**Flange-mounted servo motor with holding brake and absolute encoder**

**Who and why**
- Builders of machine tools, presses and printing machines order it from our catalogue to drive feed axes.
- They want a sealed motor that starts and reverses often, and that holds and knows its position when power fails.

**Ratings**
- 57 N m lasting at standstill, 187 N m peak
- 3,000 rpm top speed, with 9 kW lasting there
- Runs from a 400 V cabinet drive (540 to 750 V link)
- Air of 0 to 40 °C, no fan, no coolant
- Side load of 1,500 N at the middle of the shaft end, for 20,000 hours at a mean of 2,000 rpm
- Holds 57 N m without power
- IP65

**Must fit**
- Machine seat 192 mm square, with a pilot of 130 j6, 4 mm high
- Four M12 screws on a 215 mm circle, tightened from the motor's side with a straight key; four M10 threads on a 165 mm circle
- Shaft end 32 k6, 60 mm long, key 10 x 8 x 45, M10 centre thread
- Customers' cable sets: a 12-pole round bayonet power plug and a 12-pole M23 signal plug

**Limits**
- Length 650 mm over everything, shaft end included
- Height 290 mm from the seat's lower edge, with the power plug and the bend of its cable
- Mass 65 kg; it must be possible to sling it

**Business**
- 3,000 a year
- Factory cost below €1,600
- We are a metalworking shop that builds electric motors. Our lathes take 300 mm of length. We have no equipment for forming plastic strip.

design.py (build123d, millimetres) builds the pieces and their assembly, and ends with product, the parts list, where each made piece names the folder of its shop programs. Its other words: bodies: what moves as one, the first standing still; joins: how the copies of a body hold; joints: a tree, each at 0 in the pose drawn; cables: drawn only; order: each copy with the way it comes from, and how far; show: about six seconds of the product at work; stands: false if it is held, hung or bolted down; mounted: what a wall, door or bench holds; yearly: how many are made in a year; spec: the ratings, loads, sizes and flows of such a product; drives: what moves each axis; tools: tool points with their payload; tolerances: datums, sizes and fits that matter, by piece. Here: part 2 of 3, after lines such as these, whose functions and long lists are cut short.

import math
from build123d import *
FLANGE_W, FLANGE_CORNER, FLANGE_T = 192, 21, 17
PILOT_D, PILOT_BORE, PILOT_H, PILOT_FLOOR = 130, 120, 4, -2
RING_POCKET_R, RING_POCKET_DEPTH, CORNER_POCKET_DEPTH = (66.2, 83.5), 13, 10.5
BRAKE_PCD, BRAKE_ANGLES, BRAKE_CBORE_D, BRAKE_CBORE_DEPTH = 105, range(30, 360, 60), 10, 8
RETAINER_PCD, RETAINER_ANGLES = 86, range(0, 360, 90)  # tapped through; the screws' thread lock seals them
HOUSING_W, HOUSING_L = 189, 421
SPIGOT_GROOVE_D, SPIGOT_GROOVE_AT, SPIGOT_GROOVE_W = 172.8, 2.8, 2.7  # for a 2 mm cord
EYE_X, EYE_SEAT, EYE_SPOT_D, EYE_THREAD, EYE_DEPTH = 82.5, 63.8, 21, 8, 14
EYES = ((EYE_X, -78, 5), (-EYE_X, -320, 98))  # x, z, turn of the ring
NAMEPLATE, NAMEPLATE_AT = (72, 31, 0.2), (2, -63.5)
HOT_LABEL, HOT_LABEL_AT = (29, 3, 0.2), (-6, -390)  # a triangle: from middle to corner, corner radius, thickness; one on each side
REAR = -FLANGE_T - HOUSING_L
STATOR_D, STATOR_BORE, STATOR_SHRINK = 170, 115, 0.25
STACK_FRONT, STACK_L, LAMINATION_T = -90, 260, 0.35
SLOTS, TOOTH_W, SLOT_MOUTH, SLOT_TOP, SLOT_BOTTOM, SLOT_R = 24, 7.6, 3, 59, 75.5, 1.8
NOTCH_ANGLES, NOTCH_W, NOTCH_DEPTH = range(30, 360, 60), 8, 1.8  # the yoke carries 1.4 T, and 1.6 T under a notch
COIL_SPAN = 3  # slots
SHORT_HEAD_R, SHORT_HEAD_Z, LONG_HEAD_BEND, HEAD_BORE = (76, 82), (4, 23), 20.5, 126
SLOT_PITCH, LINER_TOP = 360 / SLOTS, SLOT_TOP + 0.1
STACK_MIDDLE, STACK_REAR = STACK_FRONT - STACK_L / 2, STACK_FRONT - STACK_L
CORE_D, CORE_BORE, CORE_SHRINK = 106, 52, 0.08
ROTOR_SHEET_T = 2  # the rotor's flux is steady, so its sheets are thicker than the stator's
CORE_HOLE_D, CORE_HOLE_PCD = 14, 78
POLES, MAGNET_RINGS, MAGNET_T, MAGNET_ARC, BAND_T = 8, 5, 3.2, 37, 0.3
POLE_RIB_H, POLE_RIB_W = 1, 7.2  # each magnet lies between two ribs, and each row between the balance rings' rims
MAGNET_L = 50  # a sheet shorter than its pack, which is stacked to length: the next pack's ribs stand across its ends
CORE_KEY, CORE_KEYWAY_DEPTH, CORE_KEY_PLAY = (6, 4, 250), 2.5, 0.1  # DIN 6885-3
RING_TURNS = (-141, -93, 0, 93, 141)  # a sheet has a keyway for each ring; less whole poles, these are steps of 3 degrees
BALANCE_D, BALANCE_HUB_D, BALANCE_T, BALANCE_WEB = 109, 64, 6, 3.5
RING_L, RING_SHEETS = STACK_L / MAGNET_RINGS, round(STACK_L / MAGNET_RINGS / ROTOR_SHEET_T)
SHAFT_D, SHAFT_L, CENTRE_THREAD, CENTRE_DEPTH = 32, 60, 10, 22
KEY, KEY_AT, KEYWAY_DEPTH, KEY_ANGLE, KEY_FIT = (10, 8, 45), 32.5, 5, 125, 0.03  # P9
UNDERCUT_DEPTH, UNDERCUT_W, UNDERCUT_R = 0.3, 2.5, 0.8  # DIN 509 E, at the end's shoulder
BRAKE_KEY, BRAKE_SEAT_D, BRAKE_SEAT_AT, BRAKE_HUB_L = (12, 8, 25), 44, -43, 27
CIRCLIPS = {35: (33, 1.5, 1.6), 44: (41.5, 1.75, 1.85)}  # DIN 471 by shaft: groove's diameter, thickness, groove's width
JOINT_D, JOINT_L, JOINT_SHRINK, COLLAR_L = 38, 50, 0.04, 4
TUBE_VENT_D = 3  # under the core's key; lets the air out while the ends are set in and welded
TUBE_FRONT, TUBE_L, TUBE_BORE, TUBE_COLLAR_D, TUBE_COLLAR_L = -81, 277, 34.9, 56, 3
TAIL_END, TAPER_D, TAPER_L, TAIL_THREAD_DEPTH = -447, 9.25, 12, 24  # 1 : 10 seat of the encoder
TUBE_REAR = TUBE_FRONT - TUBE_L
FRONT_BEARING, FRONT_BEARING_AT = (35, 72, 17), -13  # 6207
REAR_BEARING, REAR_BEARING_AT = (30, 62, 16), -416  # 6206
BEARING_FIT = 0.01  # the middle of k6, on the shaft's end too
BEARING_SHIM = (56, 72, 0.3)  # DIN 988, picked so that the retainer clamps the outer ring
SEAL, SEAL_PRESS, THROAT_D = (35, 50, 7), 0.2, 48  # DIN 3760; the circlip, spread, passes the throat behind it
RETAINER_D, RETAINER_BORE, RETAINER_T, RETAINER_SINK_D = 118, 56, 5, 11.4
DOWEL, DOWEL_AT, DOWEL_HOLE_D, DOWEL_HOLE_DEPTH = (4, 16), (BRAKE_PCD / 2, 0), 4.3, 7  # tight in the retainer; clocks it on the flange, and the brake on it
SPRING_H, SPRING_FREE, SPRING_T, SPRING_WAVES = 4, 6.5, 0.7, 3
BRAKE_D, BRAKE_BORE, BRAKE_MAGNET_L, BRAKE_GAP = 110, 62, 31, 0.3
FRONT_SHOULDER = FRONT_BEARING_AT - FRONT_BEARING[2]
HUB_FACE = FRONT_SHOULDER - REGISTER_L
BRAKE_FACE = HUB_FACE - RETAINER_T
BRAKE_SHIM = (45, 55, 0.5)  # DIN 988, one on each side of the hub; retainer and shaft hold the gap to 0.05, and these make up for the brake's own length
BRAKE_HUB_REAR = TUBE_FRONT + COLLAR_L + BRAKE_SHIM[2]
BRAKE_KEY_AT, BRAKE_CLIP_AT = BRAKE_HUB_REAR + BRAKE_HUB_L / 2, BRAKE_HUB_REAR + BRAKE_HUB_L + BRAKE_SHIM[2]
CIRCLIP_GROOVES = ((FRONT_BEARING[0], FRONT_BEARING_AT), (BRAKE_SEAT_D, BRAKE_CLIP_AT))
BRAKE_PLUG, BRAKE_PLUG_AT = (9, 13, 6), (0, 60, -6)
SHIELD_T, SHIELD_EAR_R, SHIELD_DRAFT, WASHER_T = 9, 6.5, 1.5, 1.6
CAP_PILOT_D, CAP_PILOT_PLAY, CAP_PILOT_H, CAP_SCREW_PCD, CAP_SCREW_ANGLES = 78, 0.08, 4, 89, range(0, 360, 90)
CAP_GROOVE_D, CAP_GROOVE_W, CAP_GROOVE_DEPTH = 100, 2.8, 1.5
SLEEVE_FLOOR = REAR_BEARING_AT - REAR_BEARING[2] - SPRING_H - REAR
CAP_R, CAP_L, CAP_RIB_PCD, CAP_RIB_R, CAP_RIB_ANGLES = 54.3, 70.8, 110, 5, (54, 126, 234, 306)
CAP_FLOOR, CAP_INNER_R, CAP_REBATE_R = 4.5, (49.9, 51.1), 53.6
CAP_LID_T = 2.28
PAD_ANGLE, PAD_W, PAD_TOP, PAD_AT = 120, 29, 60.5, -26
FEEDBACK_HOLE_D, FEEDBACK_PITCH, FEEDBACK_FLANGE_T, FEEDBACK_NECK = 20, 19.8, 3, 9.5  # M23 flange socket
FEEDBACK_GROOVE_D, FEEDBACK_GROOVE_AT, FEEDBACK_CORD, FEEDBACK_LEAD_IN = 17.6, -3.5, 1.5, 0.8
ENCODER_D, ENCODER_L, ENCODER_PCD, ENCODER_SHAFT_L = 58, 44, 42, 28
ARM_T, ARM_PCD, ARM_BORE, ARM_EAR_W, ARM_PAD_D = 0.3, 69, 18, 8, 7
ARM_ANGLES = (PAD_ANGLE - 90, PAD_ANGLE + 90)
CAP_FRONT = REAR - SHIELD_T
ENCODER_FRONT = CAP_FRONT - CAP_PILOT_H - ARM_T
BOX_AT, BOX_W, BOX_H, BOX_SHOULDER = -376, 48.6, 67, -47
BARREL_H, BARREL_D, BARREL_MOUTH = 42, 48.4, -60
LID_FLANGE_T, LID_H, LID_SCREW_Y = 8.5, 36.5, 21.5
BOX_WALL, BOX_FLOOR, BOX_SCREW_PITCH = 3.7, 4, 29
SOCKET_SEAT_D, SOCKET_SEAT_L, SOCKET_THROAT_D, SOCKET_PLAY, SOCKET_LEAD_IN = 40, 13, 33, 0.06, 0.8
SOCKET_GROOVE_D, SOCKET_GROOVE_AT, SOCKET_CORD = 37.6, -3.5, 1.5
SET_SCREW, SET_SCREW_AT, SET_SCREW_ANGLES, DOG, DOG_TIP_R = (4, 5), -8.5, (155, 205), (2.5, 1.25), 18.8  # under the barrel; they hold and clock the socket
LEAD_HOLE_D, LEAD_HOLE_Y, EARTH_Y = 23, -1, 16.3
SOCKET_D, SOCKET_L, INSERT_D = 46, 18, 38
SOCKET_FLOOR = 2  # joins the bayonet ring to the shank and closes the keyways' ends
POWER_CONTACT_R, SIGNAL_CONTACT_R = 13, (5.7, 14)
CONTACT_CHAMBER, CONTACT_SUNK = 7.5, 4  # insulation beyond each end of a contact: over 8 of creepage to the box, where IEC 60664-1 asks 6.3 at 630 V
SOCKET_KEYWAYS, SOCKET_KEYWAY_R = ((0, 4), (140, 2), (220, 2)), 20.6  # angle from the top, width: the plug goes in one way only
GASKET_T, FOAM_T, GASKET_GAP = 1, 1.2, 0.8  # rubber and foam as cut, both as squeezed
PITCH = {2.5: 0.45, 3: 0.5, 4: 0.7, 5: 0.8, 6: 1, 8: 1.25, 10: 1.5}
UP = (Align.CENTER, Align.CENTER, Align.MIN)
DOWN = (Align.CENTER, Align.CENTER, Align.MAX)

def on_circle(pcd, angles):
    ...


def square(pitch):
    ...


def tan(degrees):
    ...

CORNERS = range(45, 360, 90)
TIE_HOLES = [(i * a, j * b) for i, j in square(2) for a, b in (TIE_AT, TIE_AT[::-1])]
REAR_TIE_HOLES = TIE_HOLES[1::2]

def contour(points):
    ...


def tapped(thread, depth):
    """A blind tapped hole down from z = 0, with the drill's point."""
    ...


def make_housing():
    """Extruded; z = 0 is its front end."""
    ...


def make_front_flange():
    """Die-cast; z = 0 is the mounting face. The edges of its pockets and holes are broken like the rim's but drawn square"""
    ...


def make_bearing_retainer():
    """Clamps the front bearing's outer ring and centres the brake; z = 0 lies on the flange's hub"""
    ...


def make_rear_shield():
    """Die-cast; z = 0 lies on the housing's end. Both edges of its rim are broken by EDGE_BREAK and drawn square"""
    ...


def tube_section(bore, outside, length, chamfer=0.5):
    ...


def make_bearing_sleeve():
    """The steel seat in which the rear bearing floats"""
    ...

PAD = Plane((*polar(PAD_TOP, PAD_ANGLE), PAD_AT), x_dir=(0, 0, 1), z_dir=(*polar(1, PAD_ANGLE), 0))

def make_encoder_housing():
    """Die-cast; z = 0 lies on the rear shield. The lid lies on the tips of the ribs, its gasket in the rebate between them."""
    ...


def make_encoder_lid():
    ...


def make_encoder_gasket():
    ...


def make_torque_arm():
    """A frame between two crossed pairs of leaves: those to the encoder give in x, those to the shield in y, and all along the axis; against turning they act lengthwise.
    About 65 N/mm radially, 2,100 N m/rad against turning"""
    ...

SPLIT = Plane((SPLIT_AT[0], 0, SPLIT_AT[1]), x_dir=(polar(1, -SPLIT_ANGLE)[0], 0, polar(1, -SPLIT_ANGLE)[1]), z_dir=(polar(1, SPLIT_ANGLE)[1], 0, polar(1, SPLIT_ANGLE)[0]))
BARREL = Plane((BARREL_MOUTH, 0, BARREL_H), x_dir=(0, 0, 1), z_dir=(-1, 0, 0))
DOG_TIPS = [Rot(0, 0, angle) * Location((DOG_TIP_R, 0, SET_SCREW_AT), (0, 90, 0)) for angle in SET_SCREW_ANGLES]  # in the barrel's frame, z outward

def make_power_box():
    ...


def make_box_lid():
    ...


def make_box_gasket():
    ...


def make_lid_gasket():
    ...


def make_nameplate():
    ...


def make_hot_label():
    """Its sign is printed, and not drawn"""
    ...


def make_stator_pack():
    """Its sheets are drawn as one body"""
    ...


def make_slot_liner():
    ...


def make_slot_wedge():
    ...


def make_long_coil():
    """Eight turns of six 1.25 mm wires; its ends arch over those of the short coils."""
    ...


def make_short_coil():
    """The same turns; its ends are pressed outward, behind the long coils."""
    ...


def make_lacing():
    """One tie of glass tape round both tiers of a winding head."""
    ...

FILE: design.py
# ---------------------------------------------------------------- rotor
def make_rotor_lamination():
    """A hole under each pole's middle, where the flux parts; between the poles the iron has its full depth, and a rib that places the magnets."""
    keyway_top = CORE_BORE / 2 - CORE_KEYWAY_DEPTH + CORE_KEY[1] + 2 * CORE_KEY_PLAY
    with BuildPart() as lamination:
        with BuildSketch():
            Circle(CORE_D / 2)
            with PolarLocations(CORE_D / 2, POLES, 180 / POLES):
                RectangleRounded(2 * POLE_RIB_H, POLE_RIB_W, 0.5)
            Circle(CORE_BORE / 2, mode=Mode.SUBTRACT)
            with Locations(*[Rot(0, 0, -turn) * Pos(keyway_top / 2, 0) for turn in RING_TURNS]):
                RectangleRounded(keyway_top, CORE_KEY[0] + CORE_KEY_PLAY, 0.4, mode=Mode.SUBTRACT)
            with PolarLocations(CORE_HOLE_PCD / 2, POLES):
                Circle(CORE_HOLE_D / 2, mode=Mode.SUBTRACT)
        extrude(amount=ROTOR_SHEET_T)
    return lamination.part


def make_magnet():
    seat, half = CORE_D / 2, MAGNET_L / 2
    with BuildPart() as magnet:
        revolve(contour([(seat, -half), (seat + MAGNET_T, -half), (seat + MAGNET_T, half), (seat, half)]).rotate(Axis.Z, -MAGNET_ARC / 2), Axis.Z, MAGNET_ARC)
    return magnet.part


def make_rotor_band():
    with BuildPart() as band:
        Cylinder(CORE_D / 2 + MAGNET_T + BAND_T, STACK_L, align=UP)
        Hole(CORE_D / 2 + MAGNET_T)
    return band.part


BALANCE_OUTSIDE = [(BALANCE_HUB_D / 2 - 0.5, BALANCE_T), (BALANCE_HUB_D / 2, BALANCE_T - 0.5), (BALANCE_HUB_D / 2, BALANCE_WEB),
                   (BALANCE_D / 2 - 0.5, BALANCE_WEB), (BALANCE_D / 2, BALANCE_WEB - 0.5), (BALANCE_D / 2, 0)]
BALANCE_INSIDE = [(CORE_BORE / 2 + 0.6, BALANCE_T), (CORE_BORE / 2, BALANCE_T - 0.6), (CORE_BORE / 2, 0.6), (CORE_BORE / 2 + 0.6, 0)]


def make_balance_ring():
    """Holds the stack together, stops the magnets' ends, and is drilled when the rotor is balanced."""
    with BuildPart() as ring:
        revolve(contour(BALANCE_OUTSIDE + BALANCE_INSIDE[::-1]), Axis.Z)
    return ring.part


# ---------------------------------------------------------------- shaft
def steps(*lands, chamfer=0.6):
    """A stepped shaft's section from its end: (diameter, z where it starts); each step's edge is chamfered."""
    way, points = math.copysign(1, lands[1][1] - lands[0][1]), []
    for (d, start), (_, end) in zip(lands, lands[1:]):
        points += [(d / 2 - chamfer, start), (d / 2, start + way * chamfer), (d / 2, end)]
    return points


END_D, FRONT_SEAT_D, REAR_SEAT_D, SPIGOT_END_D = SHAFT_D + BEARING_FIT, FRONT_BEARING[0] + BEARING_FIT, REAR_BEARING[0] + BEARING_FIT, JOINT_D + JOINT_SHRINK
DRIVE_COLLAR_D, TAIL_COLLAR_D = 50, 46
DRIVE_END = steps((END_D, SHAFT_L), (FRONT_SEAT_D, 0), (FRONT_BEARING[0] + 7, FRONT_SHOULDER), (BRAKE_SEAT_D + 2 * BEARING_FIT, BRAKE_SEAT_AT), (DRIVE_COLLAR_D, TUBE_FRONT + COLLAR_L), (0, TUBE_FRONT))
DRIVE_SPIGOT = steps((SPIGOT_END_D, TUBE_FRONT - JOINT_L), (0, TUBE_FRONT), chamfer=1)
TAIL_END_SECTION = steps((REAR_BEARING[0] - 2, TAIL_END), (REAR_SEAT_D, REAR_BEARING_AT - REAR_BEARING[2] - 1), (REAR_BEARING[0] + 6, REAR_BEARING_AT), (TAIL_COLLAR_D, TUBE_REAR - COLLAR_L), (0, TUBE_REAR))
TAIL_SPIGOT = steps((SPIGOT_END_D, TUBE_REAR + JOINT_L), (0, TUBE_REAR), chamfer=1)
TUBE_OUTSIDE = steps((CORE_BORE + CORE_SHRINK, TUBE_REAR), (TUBE_COLLAR_D, TUBE_FRONT - TUBE_COLLAR_L), (0, TUBE_FRONT))
CENTRE_SINK_D, CENTRE_BORE_D, CENTRE_BORE_DEPTH = 15, 10.5, 7.5
UNDERCUT = [(END_D / 2, UNDERCUT_W), (END_D / 2 - UNDERCUT_DEPTH, UNDERCUT_W - UNDERCUT_DEPTH / tan(15)), (END_D / 2 - UNDERCUT_DEPTH, 0, UNDERCUT_R), (FRONT_SEAT_D / 2 - 0.6, 0)]


def keyway(key, middle, floor):
    """The sketch of a closed keyway's floor, which looks along +x."""
    with BuildSketch(Plane.YZ.offset(floor)) as s:
        with Locations((0, middle)):
            SlotOverall(key[2], key[0] - KEY_FIT, rotation=90)
    return s.sketch


def make_drive_shaft():
    """z = 0 is the shoulder in the mounting face; the keyways look along +x."""
    with BuildPart() as shaft:
        revolve(contour([(0, SHAFT_L), *DRIVE_END[:2], *UNDERCUT, *DRIVE_END[4:], *DRIVE_SPIGOT[::-1], (0, TUBE_FRONT - JOINT_L)]), Axis.Z)
        for d, z in CIRCLIP_GROOVES:
            root, _, width = CIRCLIPS[d]
            with BuildSketch(Plane.XY.offset(z)):
                Circle(d)
                Circle(root / 2, mode=Mode.SUBTRACT)
            extrude(amount=width, mode=Mode.SUBTRACT)
        for key, middle, d in ((KEY, KEY_AT, SHAFT_D), (BRAKE_KEY, BRAKE_KEY_AT, BRAKE_SEAT_D)):
            extrude(keyway(key, middle, d / 2 - KEYWAY_DEPTH), 2 * KEYWAY_DEPTH, dir=(1, 0, 0), mode=Mode.SUBTRACT)
        with Locations((0, 0, SHAFT_L)):
            add(tapped(CENTRE_THREAD, CENTRE_DEPTH), mode=Mode.SUBTRACT)
            CounterSinkHole(CENTRE_BORE_D / 2, CENTRE_SINK_D / 2, CENTRE_BORE_DEPTH, 60)
    return shaft.part


def tube_seat(end, way):
    return [(JOINT_D / 2 + 0.6, end), (JOINT_D / 2, end + way * 0.6), (JOINT_D / 2, end + way * (JOINT_L + 2)), (TUBE_BORE / 2, end + way * (JOINT_L + 3))]


def make_rotor_tube():
    with BuildPart() as tube:
        revolve(contour([*TUBE_OUTSIDE, *tube_seat(TUBE_FRONT, -1), *tube_seat(TUBE_REAR, 1)[::-1]]), Axis.Z)
        extrude(keyway(CORE_KEY, STACK_MIDDLE, CORE_BORE / 2 - CORE_KEYWAY_DEPTH), 2 * CORE_KEYWAY_DEPTH, dir=(1, 0, 0), mode=Mode.SUBTRACT)
        with Locations(Location((0, 0, STACK_MIDDLE), (0, 90, 0))):
            Cylinder(TUBE_VENT_D / 2, CORE_BORE / 2, align=UP, mode=Mode.SUBTRACT)
    return tube.part


TAIL_TAPER = [(TAPER_D / 2, TAIL_END), (TAPER_D / 2 - TAPER_L / 20, TAIL_END + TAPER_L)]


def make_tail_shaft():
    with BuildPart() as shaft:
        revolve(contour([(0, TAIL_END + TAPER_L), *TAIL_TAPER[::-1], *TAIL_END_SECTION, *TAIL_SPIGOT[::-1], (0, TUBE_REAR + JOINT_L)]), Axis.Z)
        with Locations(Location((0, 0, TAIL_END), (180, 0, 0))):
            add(tapped(5, TAIL_THREAD_DEPTH), mode=Mode.SUBTRACT)
    return shaft.part


# ---------------------------------------------------------------- bought parts
def make_key(width, height, length):
    """DIN 6885 A; it stands on x = 0."""
    with BuildPart() as key:
        with BuildSketch(Plane.YZ):
            SlotOverall(length, width, rotation=90)
        extrude(amount=height)
        chamfer(key.edges().group_by(Axis.X)[0] + key.edges().group_by(Axis.X)[-1], 0.4)
    return key.part


def ball_track(bore, outside):
    """Radius of the track and of a ball."""
    return (bore + outside) / 4, 0.15 * (outside - bore)


def make_inner_ring(bore, outside, width):
    """With its nine balls."""
    track, ball = ball_track(bore, outside)
    with BuildPart() as ring:
        revolve(contour([(bore / 2, 0, 1), (track - 0.65 * ball, 0), (track - 0.65 * ball, width), (bore / 2, width, 1)]), Axis.Z)
        with Locations((0, 0, width / 2)), PolarLocations(track, 9, 20):
            Sphere(ball, rotation=(0, 90, 0))
    return ring.part


def make_outer_ring(bore, outside, width):
    """With both seals."""
    track, ball = ball_track(bore, outside)
    lip, land = track - 0.65 * ball + 0.05, track + 0.65 * ball
    with BuildPart() as ring:
        revolve(contour([(lip, 0.6), (land, 0.6), (land, 0), (outside / 2, 0, 1), (outside / 2, width, 1), (land, width), (land, width - 0.6), (lip, width - 0.6),
                         (lip, width - 1.8), (land, width - 1.8), (land, 1.8), (lip, 1.8)]), Axis.Z)
        with Locations((0, 0, width / 2)):
            Torus(track, ball + 0.02, mode=Mode.SUBTRACT)
    return ring.part


def make_shaft_seal():
    """DIN 3760 A; its lip is 0.4 under the shaft's size. Its open side, z = 0, looks at the driven machine's oil."""
    bore, outside, width = SEAL[0] / 2, (SEAL[1] + SEAL_PRESS) / 2, SEAL[2]
    with BuildPart() as seal:
        revolve(contour([(outside, 0.5), (outside, width - 0.5), (outside - 0.5, width), (bore + 1.2, width), (bore + 0.3, width - 1), (bore + 0.6, 3.2), (bore - 0.2, 1.8),
                         (bore + 1, 0.8), (bore + 2.8, 0.8), (bore + 2.8, width - 1.8), (outside - 1.8, width - 1.8), (outside - 1.8, 0), (outside - 0.5, 0)]), Axis.Z)
    return seal.part


def make_circlip(shaft):
    """DIN 471, as it sits in its groove."""
    (root, thick, _), back, lug = CIRCLIPS[shaft], 0.11 * shaft, 0.077 * shaft
    with BuildPart() as clip:
        with BuildSketch():
            with Locations((-0.7, 0)):
                Circle(root / 2 + back - 0.7)
            with Locations(*on_circle(root + 2 * lug + 0.2, (-12, 12))):
                Circle(lug)
                Circle(1.2, mode=Mode.SUBTRACT)
            Circle(root / 2, mode=Mode.SUBTRACT)
            Rectangle(root, 3, align=(Align.MIN, Align.CENTER), mode=Mode.SUBTRACT)
        extrude(amount=thick)
    return clip.part


def make_shim(bore, outside, thick):
    """DIN 988; its outside is 0.1 under the nominal size."""
    with BuildPart() as shim:
        Cylinder(outside / 2 - 0.05, thick, align=UP)
        Hole(bore / 2)
    return shim.part


def make_wave_spring():
    """Drawn 0.15 into the bearing and the shield that it presses on."""
    waves, thick, inner, outer = SPRING_WAVES, SPRING_T, REAR_BEARING[1] / 2 - 5, REAR_BEARING[1] / 2 - 0.5
    height = lambda k: (SPRING_H + 0.3 - thick) * (1 - math.cos(math.pi * k / 6)) / 2 - 0.15
    with BuildPart() as spring:
        for wave in range(waves):
            loft([contour([(inner, height(k)), (outer, height(k)), (outer, height(k) + thick), (inner, height(k) + thick)]).rotate(Axis.Z, 360 / waves * (wave + k / 12)) for k in range(13)])
    return spring.part


def make_o_ring(bore, cord=2):
    with BuildPart() as ring:
        Torus((bore + cord) / 2, cord / 2)
    return ring.part


def make_brake_magnet():
    """Coil and permanent magnet in one body, with the socket for its plug; z = 0 is its mounting face"""
    r, bore, end = BRAKE_D / 2, BRAKE_BORE / 2, -BRAKE_MAGNET_L
    with BuildPart() as body:
        revolve(contour([(bore, -0.5), (bore + 0.5, 0), (RETAINER_D / 2, 0), (RETAINER_D / 2, -12), (r, -12), (r, end), (r - 6, end), (r - 6, end + 2), (39, end + 2), (39, end), (bore, end)]), Axis.Z)
        with Locations(*on_circle(BRAKE_PCD, BRAKE_ANGLES)):
            Hole(2.5, 11.5)
        with Locations(DOWEL_AT):
            Hole(DOWEL_HOLE_D / 2, DOWEL_HOLE_DEPTH)
        with Locations(BRAKE_PLUG_AT):
            with Locations((0, 1.5)):
                Box(BRAKE_PLUG[0] + 3, 7, BRAKE_PLUG[2] + 3)
            Box(*BRAKE_PLUG, align=(Align.CENTER, Align.MIN, Align.CENTER), mode=Mode.SUBTRACT)
    return body.part


def make_brake_plug():
    """Its tip lies on y = 0"""
    width, length, depth = BRAKE_PLUG
    with BuildPart() as plug:
        Box(width + 0.04, length, depth + 0.04, align=(Align.CENTER, Align.MIN, Align.CENTER))
        with Locations((0, length - 3.5)):
            Box(width + 2, 7, depth + 2)
    return plug.part


def make_brake_armature():
    """Armature, leaf spring and hub, drawn released; z = 0 lies on the rear shim"""
    face, length, bore = BRAKE_FACE - BRAKE_MAGNET_L - BRAKE_GAP - BRAKE_HUB_REAR, BRAKE_HUB_L, BRAKE_SEAT_D / 2
    with BuildPart() as hub:
        revolve(contour([(bore + 0.6, 0), (45, 0), (45, face - 6), (BRAKE_D / 2, face - 6), (BRAKE_D / 2, face), (BRAKE_BORE / 2 - 0.5, face), (BRAKE_BORE / 2 - 0.5, length), (bore, length), (bore, 0.6)]), Axis.Z)
        Box(bore + 3.3, BRAKE_KEY[0], length, align=(Align.MIN, Align.CENTER, Align.MIN), mode=Mode.SUBTRACT)
    return hub.part


def make_dowel():
    """ISO 2338."""
    d, length = DOWEL
    with BuildPart() as dowel:
        Cylinder(d / 2, length, align=UP)
        chamfer(dowel.edges().filter_by(GeomType.CIRCLE), 0.3)
    return dowel.part


def make_sealing_plug():
    """Its bead is a tenth over the counterbore's size."""
    r = BRAKE_CBORE_D / 2
    with BuildPart() as plug:
        revolve(contour([(0, 0), (r, 0), (r, -0.5), (r + 0.55, -0.9), (r + 0.55, -1.5), (r - 0.4, -2.6), (0, -2.6)]), Axis.Z)
    return plug.part


def make_grommet():
    """Lines the leads' hole; z = 0 lies on the housing"""
    r = LEAD_HOLE_D / 2
    with BuildPart() as grommet:
        revolve(contour([(r - 1.5, 1.2, 0.8), (r + 1.5, 1.2), (r + 1.5, 0), (r + 0.15, 0), (r + 0.15, -7.8), (r + 0.6, -8), (r, -8.8), (r - 1.5, -8.8, 1)]), Axis.Z)
    return grommet.part


def make_encoder_case():
    """z = 0 lies on the torque arm; the cable's plug at its back looks along +x"""
    r = ENCODER_D / 2
    with BuildPart() as case:
        revolve(contour([(7.05, -2), (r, -2, 1), (r, -ENCODER_L, 2), (5.5, -ENCODER_L), (5.5, 1.5 - ENCODER_L), (r - 1.5, 1.5 - ENCODER_L), (r - 1.5, -16), (7.05, -16)]), Axis.Z)
        with Locations(*on_circle(ENCODER_PCD, (0, 180))):
            Cylinder(3.5, 2, align=DOWN)
            Hole(1.5, 9)
        with Locations((13, 0, -ENCODER_L)):
            Box(10, 14, 8, align=DOWN)
    return case.part


def make_encoder_shaft():
    """Hollow taper shaft with the code disc; z = 0 is the tail shaft's end"""
    with BuildPart() as shaft:
        revolve(contour([(2.65, TAPER_L - 1), (TAPER_D / 2 - (TAPER_L - 1) / 20, TAPER_L - 1), (TAPER_D / 2 + 0.1, -2), (7, -2), (7, -23), (24, -23), (24, -24), (7, -24),
                         (7, -ENCODER_SHAFT_L), (2.65, -ENCODER_SHAFT_L)]), Axis.Z)
    return shaft.part


def make_encoder_board():
    """The encoder's own board: scanning chip, signal chip, motor data memory and header"""
    with BuildPart() as board:
        Cylinder(ENCODER_D / 2 - 1.5, 1.6, align=DOWN)
        Hole(7.5)
        with Locations((0, 19, 0)):
            Box(9, 7, 2, align=UP)
        for at, size in (((-16, 0), (10, 10, 1.6)), ((0, -17), (5, 4, 1.7)), ((0, 17), (9, 6, 1.7)), ((15, 0), (5, 12, 8))):
            with Locations((*at, -1.6)):
                Box(*size, align=DOWN)
    return board.part


def make_feedback_body():
    """Flange and neck of the M23 socket, with its twelve pins and the groove for its O-ring."""
    shank, root, low, high = FEEDBACK_HOLE_D / 2 - 0.05, FEEDBACK_GROOVE_D / 2, FEEDBACK_GROOVE_AT - 1, FEEDBACK_GROOVE_AT + 1
    with BuildPart() as body:
        with BuildSketch():
            RectangleRounded(26, 26, 2.5)
            with Locations(*square(FEEDBACK_PITCH)):
                Circle(1.35, mode=Mode.SUBTRACT)
        extrude(amount=FEEDBACK_FLANGE_T)
        revolve(contour([(0, -8), (shank, -8), (shank, low), (root, low), (root, high), (shank, high), (shank, 2), (10.8, 2),
                         (10.8, FEEDBACK_NECK), (9.8, FEEDBACK_NECK), (9.8, FEEDBACK_NECK + 4), (0, FEEDBACK_NECK + 4)]), Axis.Z)
        with Locations((0, 0, FEEDBACK_NECK + 4)), Locations(*on_circle(13, range(0, 360, 40)), *on_circle(5, range(60, 360, 120))):
            Cylinder(0.5, 7, align=UP)
    return body.part


def make_feedback_sleeve():
    """The socket's M23 x 1 coupling sleeve."""
    with BuildPart() as sleeve:
        revolve(contour(tube_section(19.56, 23, 14)), Axis.Z)
    return sleeve.part


def make_washer(bore, outside):
    with BuildPart() as washer:
        Cylinder(outside / 2, WASHER_T, align=UP)
        Hole(bore / 2)
    return washer.part


POWER_CONTACTS = on_circle(2 * POWER_CONTACT_R, range(0, 360, 90))
SIGNAL_CONTACTS = [at for r in SIGNAL_CONTACT_R for at in on_circle(2 * r, CORNERS)]
INSERT_FACE, INSERT_BACK, INSERT_NECK_D = SOCKET_L - 2, 0.5 - SOCKET_SEAT_L, 35
CONTACT_FRONT, CONTACT_BACK = INSERT_FACE - CONTACT_SUNK, INSERT_BACK + CONTACT_CHAMBER


def socket_keys(keys):
    with BuildSketch(Plane.XY.offset(SOCKET_FLOOR)) as s:
        for angle, width in keys:
            with PolarLocations(SOCKET_KEYWAY_R - 1, 1, angle):
                Rectangle(2, width)
    return s.sketch


def make_socket_shell():
    """Bayonet shell with three ramps and three keyways; z = 0 is the barrel's mouth."""
    r, shank, neck = SOCKET_D / 2, (SOCKET_SEAT_D - SOCKET_PLAY) / 2, INSERT_NECK_D / 2
    root, low, high = SOCKET_GROOVE_D / 2, SOCKET_GROOVE_AT - 1, SOCKET_GROOVE_AT + 1
    with BuildPart() as shell:
        revolve(contour([(neck, INSERT_BACK), (shank - 0.5, INSERT_BACK), (shank, INSERT_BACK + 0.5), (shank, low), (root, low), (root, high), (shank, high), (shank, 0),
                         (r + 0.5, 0), (r + 0.5, 3), (r, 3), (r, SOCKET_L, 0.8), (INSERT_D / 2 + 0.5, SOCKET_L), (INSERT_D / 2 + 0.5, SOCKET_FLOOR), (neck, SOCKET_FLOOR)]), Axis.Z)
        extrude(socket_keys(SOCKET_KEYWAYS), SOCKET_L, mode=Mode.SUBTRACT)
        with Locations(*DOG_TIPS):
            Cylinder(DOG[0] / 2 + 0.1, SET_SCREW[1], align=UP, mode=Mode.SUBTRACT)
        for start in (100, 220, 340):
            ramp = [contour([(r - 1.6, z), (r + 1, z), (r + 1, z + 3.6), (r - 1.6, z + 3.6)]).rotate(Axis.Z, start - turn) for turn, z in ((0, 16), (15, 11.5), (35, 8), (60, 5.8), (85, 4.6), (110, 4.4))]
            loft(ramp, mode=Mode.SUBTRACT)
    return shell.part


def make_socket_insert():
    """Each contact lies deep in a chamber of its own; a key in the shell's wide keyway clocks them."""
    with BuildPart() as insert:
        revolve(contour([(0, INSERT_BACK), (INSERT_NECK_D / 2, INSERT_BACK), (INSERT_NECK_D / 2, SOCKET_FLOOR), (INSERT_D / 2, SOCKET_FLOOR), (INSERT_D / 2, INSERT_FACE, 0.8), (0, INSERT_FACE)]), Axis.Z)
        extrude(socket_keys(SOCKET_KEYWAYS[:1]), 2)
        with Locations((0, 0, INSERT_FACE)):
            with Locations(*POWER_CONTACTS):
                CounterBoreHole(3, 4, CONTACT_SUNK)
            with Locations(*SIGNAL_CONTACTS):
                CounterBoreHole(1.6, 2.5, CONTACT_SUNK)
    return insert.part


def make_contact(d, pin):
    """A turned crimp contact, open toward the plug and tight in the insert."""
    with BuildPart() as contact:
        revolve(contour([(0, CONTACT_BACK), (d / 2 + 0.03, CONTACT_BACK), (d / 2 + 0.03, CONTACT_FRONT), (pin / 2, CONTACT_FRONT), (pin / 2, CONTACT_FRONT - 9), (0, CONTACT_FRONT - 9)]), Axis.Z)
    return contact.part


def make_set_screw():
    """ISO 4028, with a dog point; z = 0 is its tip"""
    (d, length), (dog, dog_l) = SET_SCREW, DOG
    with BuildPart() as screw:
        revolve(contour([(0, 0), (dog / 2, 0), (dog / 2, dog_l), (d / 2 - 0.4, dog_l), (d / 2, dog_l + 0.4), (d / 2, length - 0.4), (d / 2 - 0.4, length), (0, length)]), Axis.Z)
        with BuildSketch(Plane.XY.offset(length)):
            RegularPolygon(d / 4, 6, major_radius=False)
        extrude(amount=-1.5, mode=Mode.SUBTRACT)
    return screw.part


LUG_T, LUG_BARREL_AT, LUG_H, LOCK_WASHER_T = 1, 6.7, 12, 0.6


def make_earth_lug():
    """Ring lug for M4 and 6 mm2, bent square"""
    with BuildPart() as lug:
        with BuildSketch():
            Circle(3.9)
            Rectangle(LUG_BARREL_AT, 4.6, align=(Align.MIN, Align.CENTER))
            Circle(2.15, mode=Mode.SUBTRACT)
        extrude(amount=LUG_T)
        with Locations((LUG_BARREL_AT, 0)):
            Cylinder(2.6, LUG_H, align=UP)
    return lug.part


def make_lock_washer():
    """DIN 6797 A 4.3, drawn flat"""
    with BuildPart() as washer:
        with BuildSketch():
            Circle(4)
            Circle(2.15, mode=Mode.SUBTRACT)
            with PolarLocations(4, 8):
                Rectangle(1.6, 1, mode=Mode.SUBTRACT)
        extrude(amount=LOCK_WASHER_T)
    return washer.part


def make_capsule(d, length):
    """The thermistor's bead or the star point's sleeve"""
    with BuildPart() as capsule:
        Cylinder(d / 2, length, align=UP)
        fillet(capsule.edges().filter_by(GeomType.CIRCLE), d / 6)
    return capsule.part


def make_lifting_eye():
    """DIN 580 M8; z = 0 is the collar's face."""
    with BuildPart() as eye:
        revolve(contour([(0, -13), (3.3, -13), (4, -12.3), (4, 0), (10, 0), (10, 2.5), (7, 6.5, 2), (0, 7.5)]), Axis.Z)
        with Locations(Location((0, 0, 18), (90, 0, 0))):
            Torus(13.9, 3.9)
    return eye.part


CAP_HEADS = {2.5: (4.5, 2), 4: (7, 3), 5: (8.5, 4), 6: (10, 5)}  # ISO 4762: head, key


def shank_section(d, length):
    return [(0, -length), (0.38 * d, -length), (d / 2, 0.12 * d - length)]


def make_cap_screw(d, length):
    head, key = CAP_HEADS[d]
    with BuildPart() as screw:
        revolve(contour([*shank_section(d, length), (d / 2, 0), (head / 2, 0), (head / 2, 0.9 * d), (0.45 * head, d), (0, d)]), Axis.Z)
        with BuildSketch(Plane.XY.offset(d)):
            RegularPolygon(key / 2, 6, major_radius=False)
        extrude(amount=-0.55 * d, mode=Mode.SUBTRACT)
    return screw.part


def make_countersunk_screw():
    """ISO 10642 M5 x 16."""
    with BuildPart() as screw:
        revolve(contour([*shank_section(5, 16), (2.5, -3.1), (5.6, 0), (0, 0)]), Axis.Z)
        with BuildSketch():
            RegularPolygon(1.5, 6, major_radius=False)
        extrude(amount=-2.2, mode=Mode.SUBTRACT)
    return screw.part


def make_pan_screw(length):
    """ISO 7045 M3."""
    with BuildPart() as screw:
        revolve(contour([*shank_section(3, length), (1.5, 0), (2.8, 0), (2.8, 1.1), (1.6, 2.4), (0, 2.4)]), Axis.Z)
        with BuildSketch(Plane.XY.offset(2.4)):
            Rectangle(3, 0.7)
            Rectangle(0.7, 3)
        extrude(amount=-1.4, mode=Mode.SUBTRACT)
    return screw.part


# ---------------------------------------------------------------- places in the product
MOTOR = Location((0, 0, FLANGE_W / 2), (90, 0, 0))
ROTOR = MOTOR * Rot(0, 0, KEY_ANGLE)
BACK = Rot(180, 0, 0)
BOX = Location((0, -BOX_AT, (FLANGE_W + HOUSING_W) / 2 + GASKET_GAP))
LID = BOX * SPLIT.offset(GASKET_GAP).location
SOCKET = BOX * BARREL.location
CAP = MOTOR * Pos(0, 0, CAP_FRONT)
ENCODER = MOTOR * Location((0, 0, ENCODER_FRONT), (0, 0, PAD_ANGLE))
SQUEEZE, FOAM_SQUEEZE = (GASKET_T - GASKET_GAP) / 2, (FOAM_T - GASKET_GAP) / 2
SHORT_FACE = STACK_REAR - SHORT_HEAD_Z[1]
SHORT_MIDDLE = sum(SHORT_HEAD_R) / 2
SLOT_ANGLES = [SLOT_PITCH * (k + 0.5) for k in range(SLOTS)]
SHORT_ANGLES, LONG_ANGLES, TIE_ANGLES = range(0, 360, 60), range(30, 360, 60), range(15, 360, 30)
SHEET_PLACES = [(turn, STACK_FRONT - RING_L * ring - ROTOR_SHEET_T * (k + 1)) for ring, turn in enumerate(RING_TURNS) for k in range(RING_SHEETS)]
MAGNET_PLACES = [(turn + 360 / POLES * pole, STACK_FRONT - RING_L * (ring + 0.5)) for ring, turn in enumerate(RING_TURNS) for pole in range(POLES)]
THERMISTOR_AT, THERMISTOR_D, STAR_D, STAR_L, LINK_D = 114, 3, 10, 16, 4.6


def at(z, angle=0, frame=MOTOR):
    return frame * Location((0, 0, z), (0, 0, angle))


if __name__ == "__main__":
    rotor_lamination, liner, wedge, set_screw = make_rotor_lamination(), make_slot_liner(), make_slot_wedge(), make_set_screw()
    short_coil, long_coil, lacing, magnet, balance_ring = make_short_coil(), make_long_coil(), make_lacing(), make_magnet(), make_balance_ring()
    tie_screw, brake_screw, cover_screw, retainer_screw = make_cap_screw(6, 20), make_cap_screw(5, 35), make_cap_screw(4, 12), make_countersunk_screw()
    small_screw, lid_screw, plug, eye, spigot_ring = make_pan_screw(8), make_pan_screw(16), make_sealing_plug(), make_lifting_eye(), make_o_ring(SPIGOT_GROOVE_D - 0.4)
    power_contact, signal_contact, shield_screw = make_contact(6, 3.6), make_contact(3.2, 1.6), make_cap_screw(6, 25)

    shield_washer, eye_washer, socket_screw = make_washer(6.4, 12), make_washer(8.4, 20), make_cap_screw(2.5, 8)
    groove = SPIGOT_GROOVE_AT + SPIGOT_GROOVE_W / 2
    lid_face, brake_shim, hot_label = -CAP_L - CAP_LID_T, make_shim(*BRAKE_SHIM), make_hot_label()
    assembly = Compound(children=[
        at(-FLANGE_T) * make_housing(),  # Housing-1
        MOTOR * make_front_flange(),  # Front flange-1
        at(REAR) * make_rear_shield(),  # Rear shield-1
        *[MOTOR * Pos(x, y, -CORNER_POCKET_DEPTH) * tie_screw for x, y in TIE_HOLES],  # Flange screw
        *[MOTOR * Pos(x, y, CAP_FRONT) * BACK * shield_washer for x, y in REAR_TIE_HOLES],  # Shield washer
        *[MOTOR * Pos(x, y, CAP_FRONT - WASHER_T) * BACK * shield_screw for x, y in REAR_TIE_HOLES],  # Shield screw
        *[at(z) * spigot_ring for z in (-FLANGE_T - groove, REAR + groove)],  # Spigot O-ring
        *[MOTOR * Location((x, EYE_SEAT, z), (-90, 0, 0)) * eye_washer for x, z, _ in EYES],  # Eye washer
        *[MOTOR * Location((x, EYE_SEAT + WASHER_T, z), (-90, 0, 90 + turn)) * eye for x, z, turn in EYES],  # Lifting eye
        MOTOR * Location((HOUSING_W / 2, *NAMEPLATE_AT), (0, 90, 0)) * make_nameplate(),  # Nameplate-1
        *[MOTOR * Location((side * HOUSING_W / 2, *HOT_LABEL_AT), (0, side * 90, 0)) * hot_label for side in (1, -1)],  # Hot-surface label
        at(STACK_REAR) * make_stator_pack(),  # Stator lamination pack-1
        *[at(STACK_MIDDLE, angle) * liner for angle in SLOT_ANGLES],  # Slot liner
        *[at(STACK_MIDDLE, angle) * wedge for angle in SLOT_ANGLES],  # Slot wedge
        *[at(STACK_MIDDLE, angle) * short_coil for angle in SHORT_ANGLES],  # Short stator coil
        *[at(STACK_MIDDLE, angle) * long_coil for angle in LONG_ANGLES],  # Long stator coil
        *[at(z, angle) * turn * lacing for z, turn in ((STACK_FRONT, Rot()), (STACK_REAR, BACK)) for angle in TIE_ANGLES],  # Lacing
        at(SHORT_FACE - THERMISTOR_D / 2, THERMISTOR_AT) * Location((SHORT_MIDDLE, -5, 0), (-90, 0, 0)) * make_capsule(THERMISTOR_D, 10),  # Thermistor-1
        at(SHORT_FACE - STAR_L) * Pos(SHORT_MIDDLE, 0) * make_capsule(STAR_D, STAR_L),  # Star point sleeve-1
        ROTOR * make_drive_shaft(),  # Drive shaft-1
        ROTOR * make_rotor_tube(),  # Rotor tube-1
        ROTOR * make_tail_shaft(),  # Tail shaft-1
        ROTOR * Pos(SHAFT_D / 2 - KEYWAY_DEPTH, 0, KEY_AT) * make_key(*KEY),  # Shaft key-1
        ROTOR * Pos(BRAKE_SEAT_D / 2 - KEYWAY_DEPTH, 0, BRAKE_KEY_AT) * make_key(*BRAKE_KEY),  # Brake key-1
        ROTOR * Pos(CORE_BORE / 2 - CORE_KEYWAY_DEPTH, 0, STACK_MIDDLE) * make_key(*CORE_KEY),  # Core key-1
        *[at(z, turn, ROTOR) * rotor_lamination for turn, z in SHEET_PLACES],  # Rotor lamination
        *[at(z, 0, ROTOR) * turn * balance_ring for z, turn in ((STACK_FRONT, Rot()), (STACK_REAR, BACK))],  # Balance ring
        *[at(z, angle, ROTOR) * magnet for angle, z in MAGNET_PLACES],  # Rotor magnet
        at(STACK_REAR) * make_rotor_band(),  # Rotor band-1
        at(FRONT_SHOULDER) * make_inner_ring(*FRONT_BEARING),  # Front bearing inner ring-1
        at(FRONT_SHOULDER) * make_outer_ring(*FRONT_BEARING),  # Front bearing outer ring-1
        at(REAR_BEARING_AT - REAR_BEARING[2]) * make_inner_ring(*REAR_BEARING),  # Rear bearing inner ring-1
        at(REAR_BEARING_AT - REAR_BEARING[2]) * make_outer_ring(*REAR_BEARING),  # Rear bearing outer ring-1
        at(FRONT_BEARING_AT) * make_shim(*BEARING_SHIM),  # Bearing shim-1
        at(FRONT_BEARING_AT) * make_circlip(FRONT_BEARING[0]),  # Bearing circlip-1
        at(PILOT_FLOOR) * BACK * make_shaft_seal(),  # Shaft seal-1
        at(HUB_FACE) * BACK * make_bearing_retainer(),  # Bearing retainer-1
        *[MOTOR * Pos(x, y, BRAKE_FACE + 0.1) * BACK * retainer_screw for x, y in on_circle(RETAINER_PCD, RETAINER_ANGLES)],  # Retainer screw
        MOTOR * Pos(*DOWEL_AT, HUB_FACE - (RETAINER_T + DOWEL[1]) / 2) * make_dowel(),  # Brake dowel-1
        at(BRAKE_FACE) * make_brake_magnet(),  # Brake magnet-1
        at(BRAKE_FACE) * Pos(BRAKE_PLUG_AT) * make_brake_plug(),  # Brake plug-1
        at(BRAKE_HUB_REAR, 0, ROTOR) * make_brake_armature(),  # Brake armature-1
        *[at(z - BRAKE_SHIM[2]) * brake_shim for z in (BRAKE_HUB_REAR, BRAKE_CLIP_AT)],  # Brake shim
        at(BRAKE_CLIP_AT) * make_circlip(BRAKE_SEAT_D),  # Brake circlip-1
        *[MOTOR * Pos(x, y, PILOT_FLOOR - BRAKE_CBORE_DEPTH) * brake_screw for x, y in on_circle(BRAKE_PCD, BRAKE_ANGLES)],  # Brake screw
        *[MOTOR * Pos(x, y, PILOT_FLOOR - 0.4) * plug for x, y in on_circle(BRAKE_PCD, BRAKE_ANGLES)],  # Sealing plug
        at(REAR + SLEEVE_FLOOR) * make_bearing_sleeve(),  # Bearing sleeve-1
        at(REAR + SLEEVE_FLOOR) * make_wave_spring(),  # Wave spring-1
        ENCODER * make_encoder_case(),  # Encoder-1
        at(TAIL_END) * make_encoder_shaft(),  # Encoder shaft-1
        ENCODER * Pos(0, 0, -23) * make_encoder_board(),  # Encoder board-1
        at(TAIL_END - ENCODER_SHAFT_L) * BACK * make_cap_screw(5, 50),  # Encoder screw-1
        ENCODER * make_torque_arm(),  # Torque arm-1
        *[ENCODER * Pos(x, y, ARM_T) * small_screw for x, y in on_circle(ENCODER_PCD, (0, 180))],  # Torque arm screw
        *[MOTOR * Pos(x, y, ENCODER_FRONT) * BACK * small_screw for x, y in on_circle(ARM_PCD, ARM_ANGLES)],  # Torque arm screw
        CAP * make_encoder_housing(),  # Encoder housing-1
        CAP * Pos(0, 0, CAP_GROOVE_DEPTH / 2) * make_o_ring(CAP_GROOVE_D - 2),  # Encoder O-ring-1
        *[CAP * Pos(x, y, -CAP_FLOOR) * BACK * cover_screw for x, y in on_circle(CAP_SCREW_PCD, CAP_SCREW_ANGLES)],  # Encoder housing screw
        CAP * Pos(0, 0, -CAP_L - FOAM_SQUEEZE) * make_encoder_gasket(),  # Encoder gasket-1
        CAP * Pos(0, 0, lid_face) * make_encoder_lid(),  # Encoder lid-1
        *[CAP * Pos(x, y, lid_face) * BACK * small_screw for x, y in on_circle(CAP_RIB_PCD, CAP_RIB_ANGLES)],  # Encoder lid screw
        CAP * PAD.location * make_feedback_body(),  # Feedback socket-1
        CAP * PAD.location * Pos(0, 0, FEEDBACK_NECK) * make_feedback_sleeve(),  # Feedback socket sleeve-1
        CAP * PAD.location * Pos(0, 0, FEEDBACK_GROOVE_AT) * make_o_ring(FEEDBACK_GROOVE_D - 0.3, FEEDBACK_CORD),  # Feedback O-ring-1
        *[CAP * PAD.location * Pos(x, y, FEEDBACK_FLANGE_T) * socket_screw for x, y in square(FEEDBACK_PITCH)],  # Feedback socket screw
        BOX * make_power_box(),  # Power box-1
        BOX * Pos(0, 0, SQUEEZE - GASKET_T) * make_box_gasket(),  # Box gasket-1
        *[BOX * Pos(x, y, BOX_FLOOR) * cover_screw for x, y in square(BOX_SCREW_PITCH)],  # Box screw
        LID * Pos(0, 0, FOAM_SQUEEZE - FOAM_T) * make_lid_gasket(),  # Lid gasket-1
        LID * make_box_lid(),  # Box lid-1
        *[LID * Pos(0, side * LID_SCREW_Y, LID_FLANGE_T) * lid_screw for side in (1, -1)],  # Box lid screw
        SOCKET * make_socket_shell(),  # Power socket shell-1
        SOCKET * make_socket_insert(),  # Power socket insert-1
        SOCKET * Pos(0, 0, SOCKET_GROOVE_AT) * make_o_ring(SOCKET_GROOVE_D - 0.3, SOCKET_CORD),  # Power socket O-ring-1
        *[SOCKET * tip * set_screw for tip in DOG_TIPS],  # Socket set screw
        *[SOCKET * Pos(x, y) * power_contact for x, y in POWER_CONTACTS],  # Power contact
        *[SOCKET * Pos(x, y) * signal_contact for x, y in SIGNAL_CONTACTS],  # Signal contact
        BOX * Pos(0, LEAD_HOLE_Y, -GASKET_GAP) * make_grommet(),  # Grommet-1
        BOX * Pos(0, EARTH_Y, -GASKET_GAP) * make_earth_lug(),  # Earth lug-1
        BOX * Pos(0, EARTH_Y, LUG_T - GASKET_GAP) * make_lock_washer(),  # Earth lock washer-1
        BOX * Pos(0, EARTH_Y, LUG_T + LOCK_WASHER_T - GASKET_GAP) * make_cap_screw(4, 8),  # Earth screw-1
    ])


# ---------------------------------------------------------------- product
def copies(name, count):
    return [f"{name}-{k + 1}" for k in range(count)]


def point(place, *xyz):
    return [round(v, 2) for v in (place * Pos(*xyz)).position]


def way(place, *xyz):
    return [round(v, 4) for v in ((place * Pos(*xyz)).position - place.position).normalized()]


def made(folder, material, finish, **more):
    return {"folder": folder, "material": material, "finish": finish, **more}


def bought(name, finish, material, grams=None, **more):
    return {"bought": name, "finish": finish, "material": material, **({"grams": grams} if grams else {}), **more}


def thread(d, start, end, male=False):
    return {"male": male, "d": d, "pitch": PITCH[d], "from": list(start), "to": list(end)}


def fit(d, z, size, **more):
    return {"at": [-d / 2, 0, z], "size": size, **more}


def face(r, z, place):
    """A plane face that is held to plus or minus place from the piece's first datum."""
    return {"at": [-r, 0, z], "place": place}


def lead(d, finish, *stations):
    """A wire through (place, point, direction) stations."""
    return {"d": d, "finish": finish, "through": [["stator", point(place, *p), way(place, *to)] for place, p, to in stations]}


def from_contact(contact):
    """Straight out of its chamber and through the barrel's throat."""
    return [(SOCKET, (*contact, z), (0, 0, -1)) for z in (CONTACT_BACK, INSERT_BACK - 5)]


def down(x, y, z):
    return BOX, (x, y, z), (0, 0, -1)


def coil_end(angle, out):
    """Where a link leaves (out = 1) or meets (out = -1) the rear head of the coil at that angle."""
    if angle % 60 == 0:
        return at(SHORT_FACE, angle + 5 * out), (SHORT_MIDDLE, 0, 0), (0, 0, -out)
    return at(STACK_REAR - LONG_HEAD_BEND - 13.6, angle + 6 * out), (67, 0, 0), (0, 0, -out)


def link(start):
    """The series link to the next coil of a phase, a quarter turn on: the coil's own six wires in a sleeve."""
    z, radii = (-406, (82, 82, 82)) if start % 60 == 0 else (-411, (64, 70, 76))
    return lead(LINK_D, "white silicone", coil_end(start, 1), *[(at(z, start + turn), (r, 0, 0), (0, 1, 0)) for turn, r in zip((25, 45, 65), radii)], coil_end(start + 90, -1))


def brake_lead(side, contact, finish):
    x, notch, plug = 1.2 * side, STATOR_D / 2 - NOTCH_DEPTH / 2, (BRAKE_PLUG_AT[1] + BRAKE_PLUG[1], BRAKE_FACE + BRAKE_PLUG_AT[2])
    return lead(1.6, finish, *from_contact(contact), (BOX, (-20, -3 + x, BARREL_H + contact[0]), (1, 0, 0)), down(x, -8, 22), down(x, -8, -6),
                *[(MOTOR, (x, notch, z), (0, 0, 1)) for z in (STACK_REAR - 12, STACK_REAR, STACK_MIDDLE, STACK_FRONT, -52)], (MOTOR, (x, *plug), (0, -1, 0)))


def thermistor_lead(side, contact):
    bead = at(SHORT_FACE - THERMISTOR_D / 2, THERMISTOR_AT)
    return lead(1.2, "white PTFE", *from_contact(contact), (BOX, (-24, 3 + side, BARREL_H + contact[0]), (1, 0, 0)), down(-6 + 0.7 * side, 2, 22), down(-6 + 0.7 * side, 2, -7),
                (bead, (SHORT_MIDDLE - 0.6 * side, -5, 0), (0, 1, 0)))


TOP, FRONT_CONTACT, BOTTOM, REAR_CONTACT = POWER_CONTACTS[0], POWER_CONTACTS[3], POWER_CONTACTS[2], POWER_CONTACTS[1]
PHASE_STARTS = (60, 90, 120)
STAR_END = at(SHORT_FACE - STAR_L)
FORWARD, REARWARD, ABOVE, LEFT = way(MOTOR, 0, 0, 1), way(MOTOR, 0, 0, -1), [0, 0, 1], [-1, 0, 0]
STATOR_PACK, ROTOR_STACK = "Stator lamination pack-1", copies("Rotor lamination", len(SHEET_PLACES))
ROTOR_PACKS = [ROTOR_STACK[k:k + RING_SHEETS] for k in range(0, len(ROTOR_STACK), RING_SHEETS)]
LINERS, WEDGES, MAGNETS, TIES = copies("Slot liner", SLOTS), copies("Slot wedge", SLOTS), copies("Rotor magnet", len(MAGNET_PLACES)), copies("Lacing", 2 * len(TIE_ANGLES))
COILS = dict(zip([*SHORT_ANGLES, *LONG_ANGLES], copies("Short stator coil", len(SHORT_ANGLES)) + copies("Long stator coil", len(LONG_ANGLES))))
SLOT_COILS = [next(name for angle, name in COILS.items() if (slot - angle) % 360 in (COIL_SPAN * SLOT_PITCH / 2, 360 - COIL_SPAN * SLOT_PITCH / 2)) for slot in SLOT_ANGLES]
CONTACTS = copies("Power contact", len(POWER_CONTACTS)) + copies("Signal contact", len(SIGNAL_CONTACTS))
BLACK = "#232427 paint"
BRAKE = "permanent-magnet holding brake 70 N m, 24 V 30 W"
ENCODER_UNIT = "optical absolute multiturn sine/cosine encoder 58 mm, taper shaft, motor data memory, 8 V 1 W"
POWER_SOCKET = "round bayonet power socket, keyed, 12 poles, 630 V 50 A"
FRONT_BEARING_UNIT = "deep-groove ball bearing 6207-2RS C3 35x72x17, FKM seals, grease for 150 C"
REAR_BEARING_UNIT = "deep-groove ball bearing 6206-2RS C3 30x62x16, FKM seals, grease for 150 C"
FEEDBACK_SOCKET = "M23 flange socket, 12 pins"
WIRE = "enamelled copper winding wire 1.25 mm, class F, 8 turns of 6 in hand"


def put(names, side=None, travel=None, **more):
    step = {"put": [names] if isinstance(names, str) else names, **more}
    return {**step, "from": side, "travel": travel} if side else step


product = {
    "name": "Industrial synchronous servo motor, frame 192, with holding brake and absolute encoder",
    "yearly": 3000,
    "pieces": {
        "Housing": made("housing", "aluminium 6063-T6", BLACK),
        "Front flange": made("front_flange", "aluminium A380", "aluminium", inside="#4a4a4c paint"),  # its rim is painted black too
        "Rear shield": made("rear_shield", "aluminium A380", BLACK),
        "Bearing retainer": made("bearing_retainer", "mild steel S235", "blackened steel"),
        "Bearing sleeve": made("bearing_sleeve", "steel C45", "steel"),
        "Rotor lamination": made("rotor_lamination", "structural steel S355", "steel"),
        "Slot liner": made("slot_liner", "PET", "#e9e2c6 plastic"),
        "Slot wedge": made("slot_wedge", "PET", "#d8c98e plastic"),
        "Drive shaft": made("drive_shaft", "steel C45", "steel"),
        "Rotor tube": made("rotor_tube", "steel C45", "steel"),
        "Tail shaft": made("tail_shaft", "steel C45", "steel"),
        "Balance ring": made("balance_ring", "steel C45", "steel"),
        "Encoder housing": made("encoder_housing", "aluminium A380", BLACK),
        "Encoder lid": made("encoder_lid", "aluminium 5052-H32", BLACK),
        "Encoder gasket": made("encoder_gasket", "foam", "black rubber"),  # closed-cell silicone foam
        "Torque arm": made("torque_arm", "stainless spring steel 301", "stainless steel"),
        "Power box": made("power_box", "aluminium A380", BLACK),
        "Box lid": made("box_lid", "aluminium A380", BLACK),
        "Box gasket": made("box_gasket", "rubber FKM", "black rubber"),
        "Lid gasket": made("lid_gasket", "foam", "black rubber"),  # closed-cell silicone foam
        "Nameplate": made("nameplate", "PET", "#cfc6b8 plastic"),
        # At this yearly number a lamination stamper punches, stacks and welds it
        "Stator lamination pack": bought(f"welded stator stack of {LAMINATION_T} mm laminations, 170.25 +-0.02 x 115 x 260, 24 slots", "steel", "electrical steel M270-35A"),
        "Short stator coil": bought(WIRE, "copper", "copper", 370),  # wound here, each drawn as one body; the heads are taped between phases
        "Long stator coil": bought(WIRE, "copper", "copper", 385),
        "Lacing": bought("glass lacing tape 3 mm", "#eeeadc plastic", "fabric", 0.3),
        "Thermistor": bought("NTC winding thermistor 10 k, 155 C, sleeved", "#3060b0 plastic", "epoxy", 0.15),
        "Star point sleeve": bought("insulated crimp sleeve 25 mm2", "#d9b23a plastic", "copper", 6),
        "Rotor magnet": bought("NdFeB N38UH arc magnet, nickel plated", "nickel", "neodymium", 42.3),
        "Rotor band": bought("glass banding tape with epoxy", "#b9a768 plastic", "glass fibre", 50),
        "Front bearing inner ring": bought(FRONT_BEARING_UNIT, "steel", "bearing steel 100Cr6", 80),
        "Front bearing outer ring": bought(FRONT_BEARING_UNIT, "steel", "bearing steel 100Cr6", 210),
        "Rear bearing inner ring": bought(REAR_BEARING_UNIT, "steel", "bearing steel 100Cr6", 55),
        "Rear bearing outer ring": bought(REAR_BEARING_UNIT, "steel", "bearing steel 100Cr6", 145),
        "Bearing circlip": bought("circlip DIN 471 35x1.5", "blackened steel", "spring steel", 4, flexible=True),
        "Brake circlip": bought("circlip DIN 471 44x1.75", "blackened steel", "spring steel", 7, flexible=True),
        "Bearing shim": bought("shim ring DIN 988 56x72x0.3", "steel", "steel DC01"),
        "Brake shim": bought("shim ring DIN 988 45x55x0.5", "steel", "steel DC01"),
        "Wave spring": bought(f"wave spring 61x52x{SPRING_T}, {SPRING_WAVES} waves, free {SPRING_FREE}, 175 N at {SPRING_H}", "blackened steel", "spring steel", 4, flexible=True),
        "Shaft seal": bought("radial shaft seal DIN 3760 A 35x50x7 FKM", "#2a2220 rubber", "rubber FKM", 12),
        "Shaft key": bought("parallel key DIN 6885 A 10x8x45", "steel", "steel C45"),
        "Brake key": bought("parallel key DIN 6885 A 12x8x25", "steel", "steel C45"),
        "Core key": bought("parallel key DIN 6885-3 A 6x4x250", "steel", "steel C45"),
        "Brake dowel": {"bought": "ISO2338 4x16"},
        "Brake magnet": bought(BRAKE, "zinc steel", "mild steel S235", 1450, threads=[thread(5, (*p, 0), (*p, -11.5)) for p in on_circle(BRAKE_PCD, BRAKE_ANGLES)]),
        "Brake armature": bought(BRAKE, "steel", "mild steel S235", 720),
        "Brake plug": bought("latching plug, 2 poles, 0.75 mm2, 5 A", "#e8e4d8 plastic", "PA6-GF30 V0", 1),
        "Sealing plug": bought("sealing plug 10 mm", "#3c3c3a rubber", "rubber FKM", 0.4),
        "Grommet": bought("sleeve grommet for a 23 mm hole, 20 inside", "#a8452c rubber", "silicone", 1.4),
        "Encoder": bought(ENCODER_UNIT, "aluminium", "aluminium 6061-T6", 170, threads=[thread(3, (*p, 0), (*p, -9)) for p in on_circle(ENCODER_PCD, (0, 180))]),
        "Encoder shaft": bought(ENCODER_UNIT, "stainless steel", "stainless steel 303", 35),
        "Encoder board": bought(ENCODER_UNIT, "#1f6b3a plastic", "FR4", 12),
        "Feedback socket": bought(FEEDBACK_SOCKET, BLACK, "zinc", 35),
        "Feedback socket sleeve": bought(FEEDBACK_SOCKET, "nickel", "brass C360", 13),
        "Power socket shell": bought(POWER_SOCKET, "aluminium", "aluminium 6061-T6", 35),
        "Power socket insert": bought(POWER_SOCKET, "#33373d plastic", "PA6-GF30 V0", 30),
        "Power contact": bought("crimp socket contact 3.6 mm, 6 mm2, 50 A", "tin", "brass C360", 4),
        "Signal contact": bought("crimp socket contact 1.6 mm, 1 mm2, 10 A", "tin", "brass C360", 1),
        "Earth lug": bought("ring cable lug M4, 6 mm2", "tin", "copper", 2),
        "Earth lock washer": bought("toothed lock washer DIN 6797 A 4.3", "zinc steel", "spring steel"),
        "Lifting eye": bought("lifting eye bolt DIN 580 M8", BLACK, "mild steel S235", 60, threads=[thread(EYE_THREAD, (0, 0, 0), (0, 0, -13), True)]),
        "Hot-surface label": bought("hot-surface warning label ISO 7010-W017, 50 mm, PET, adhesive for 150 C", "#f2c21a plastic", "PET"),
        "Spigot O-ring": {"bought": "ORING 172x2", "material": "rubber FKM"},
        "Encoder O-ring": {"bought": "ORING 98x2", "material": "rubber FKM"},
        "Feedback O-ring": {"bought": "ORING 17x1.5", "material": "rubber FKM"},
        "Power socket O-ring": {"bought": "ORING 37x1.5", "material": "rubber FKM"},
        "Socket set screw": bought("dog-point set screw ISO 4028 M4x5, thread lock", "blackened steel", "alloy steel 42CrMo4", threads=[thread(SET_SCREW[0], (0, 0, SET_SCREW[1]), (0, 0, DOG[1]), True)]),
        "Flange screw": {"bought": "ISO4762 M6x20, thread lock", "finish": "zinc steel"},
        "Shield washer": {"bought": "ISO7089 M6", "finish": BLACK},
        "Eye washer": bought("flat washer 8.4x20x1.6", BLACK, "mild steel S235"),
        "Shield screw": {"bought": "ISO4762 M6x25, thread lock", "finish": BLACK},
        "Retainer screw": {"bought": "ISO10642 M5x16, thread lock"},
        "Brake screw": {"bought": "ISO4762 M5x35, thread lock"},
        "Encoder screw": {"bought": "ISO4762 M5x50, thread lock"},
        "Encoder housing screw": {"bought": "ISO4762 M4x12, thread lock"},
        "Box screw": {"bought": "ISO4762 M4x12, thread lock"},
        "Earth screw": {"bought": "ISO4762 M4x8"},
        "Torque arm screw": {"bought": "ISO7045 M3x8, thread lock"},
        "Encoder lid screw": {"bought": "ISO7045 M3x8, thread lock", "finish": BLACK},
        "Feedback socket screw": {"bought": "ISO4762 M2.5x8, thread lock", "finish": BLACK},
        "Box lid screw": {"bought": "ISO7045 M3x16, thread lock", "finish": BLACK},
    },
    "bodies": {
        "stator": ["Housing-1"],
        "rotor": ["Drive shaft-1", "Rotor tube-1", "Tail shaft-1", "Shaft key-1", "Brake key-1", "Core key-1", *ROTOR_STACK, *copies("Balance ring", 2), *MAGNETS, "Rotor band-1",
                  "Front bearing inner ring-1", "Rear bearing inner ring-1", "Bearing circlip-1", "Brake armature-1", *copies("Brake shim", 2), "Brake circlip-1",
                  "Encoder shaft-1", "Encoder screw-1"],
    },
    "joins": [
        [STATOR_PACK, "Housing-1", "press"],  # shrunk in, against the shoulder
        *[[name, STATOR_PACK, "glue"] for name in LINERS],  # impregnating resin, here and below
        *[[name, coil, "glue"] for names in (LINERS, WEDGES) for name, coil in zip(names, SLOT_COILS)],
        *[[name, COILS[60 * round(angle / 60) % 360], "tie"] for name, angle in zip(TIES, [*TIE_ANGLES] * 2)],
        ["Thermistor-1", COILS[120], "glue"], ["Star point sleeve-1", COILS[0], "glue"],  # the sleeve is also crimped onto three coil ends
        *[[name, "Rotor tube-1", "press"] for name in [*ROTOR_STACK, *copies("Balance ring", 2), "Core key-1", "Drive shaft-1", "Tail shaft-1"]],
        *[[name, "Rotor tube-1", "weld"] for name in ("Drive shaft-1", "Tail shaft-1")],  # TIG fillets of 2.5 all round the collars
        *[[name, ROTOR_PACKS[k // POLES][RING_SHEETS // 2], "glue"] for k, name in enumerate(MAGNETS)],
        *[["Rotor band-1", name, "glue"] for name in MAGNETS[::POLES]],
        *[[name, "Drive shaft-1", "press"] for name in ("Shaft key-1", "Brake key-1", "Brake armature-1", "Front bearing inner ring-1")],
        *[[name, "Drive shaft-1", "snap"] for name in ("Bearing circlip-1", "Brake circlip-1")],
        ["Rear bearing inner ring-1", "Tail shaft-1", "press"], ["Bearing sleeve-1", "Rear shield-1", "press"],
        *[[name, "Front flange-1", "press"] for name in ("Shaft seal-1", *copies("Sealing plug", len(BRAKE_ANGLES)))],
        ["Brake dowel-1", "Bearing retainer-1", "press"],
        *[[name, "Power socket insert-1", "press"] for name in CONTACTS], ["Brake plug-1", "Brake magnet-1", "press"],  # each latches behind a barb
        ["Grommet-1", "Housing-1", "press"],
        ["Feedback socket sleeve-1", "Feedback socket-1", "press"], ["Nameplate-1", "Housing-1", "glue"],
        *[[name, "Housing-1", "glue"] for name in copies("Hot-surface label", 2)],
    ],
    "joints": [{"name": "shaft", "type": "hinge", "on": "stator", "moves": "rotor", "at": point(MOTOR, 0, 0, 0), "axis": FORWARD}],
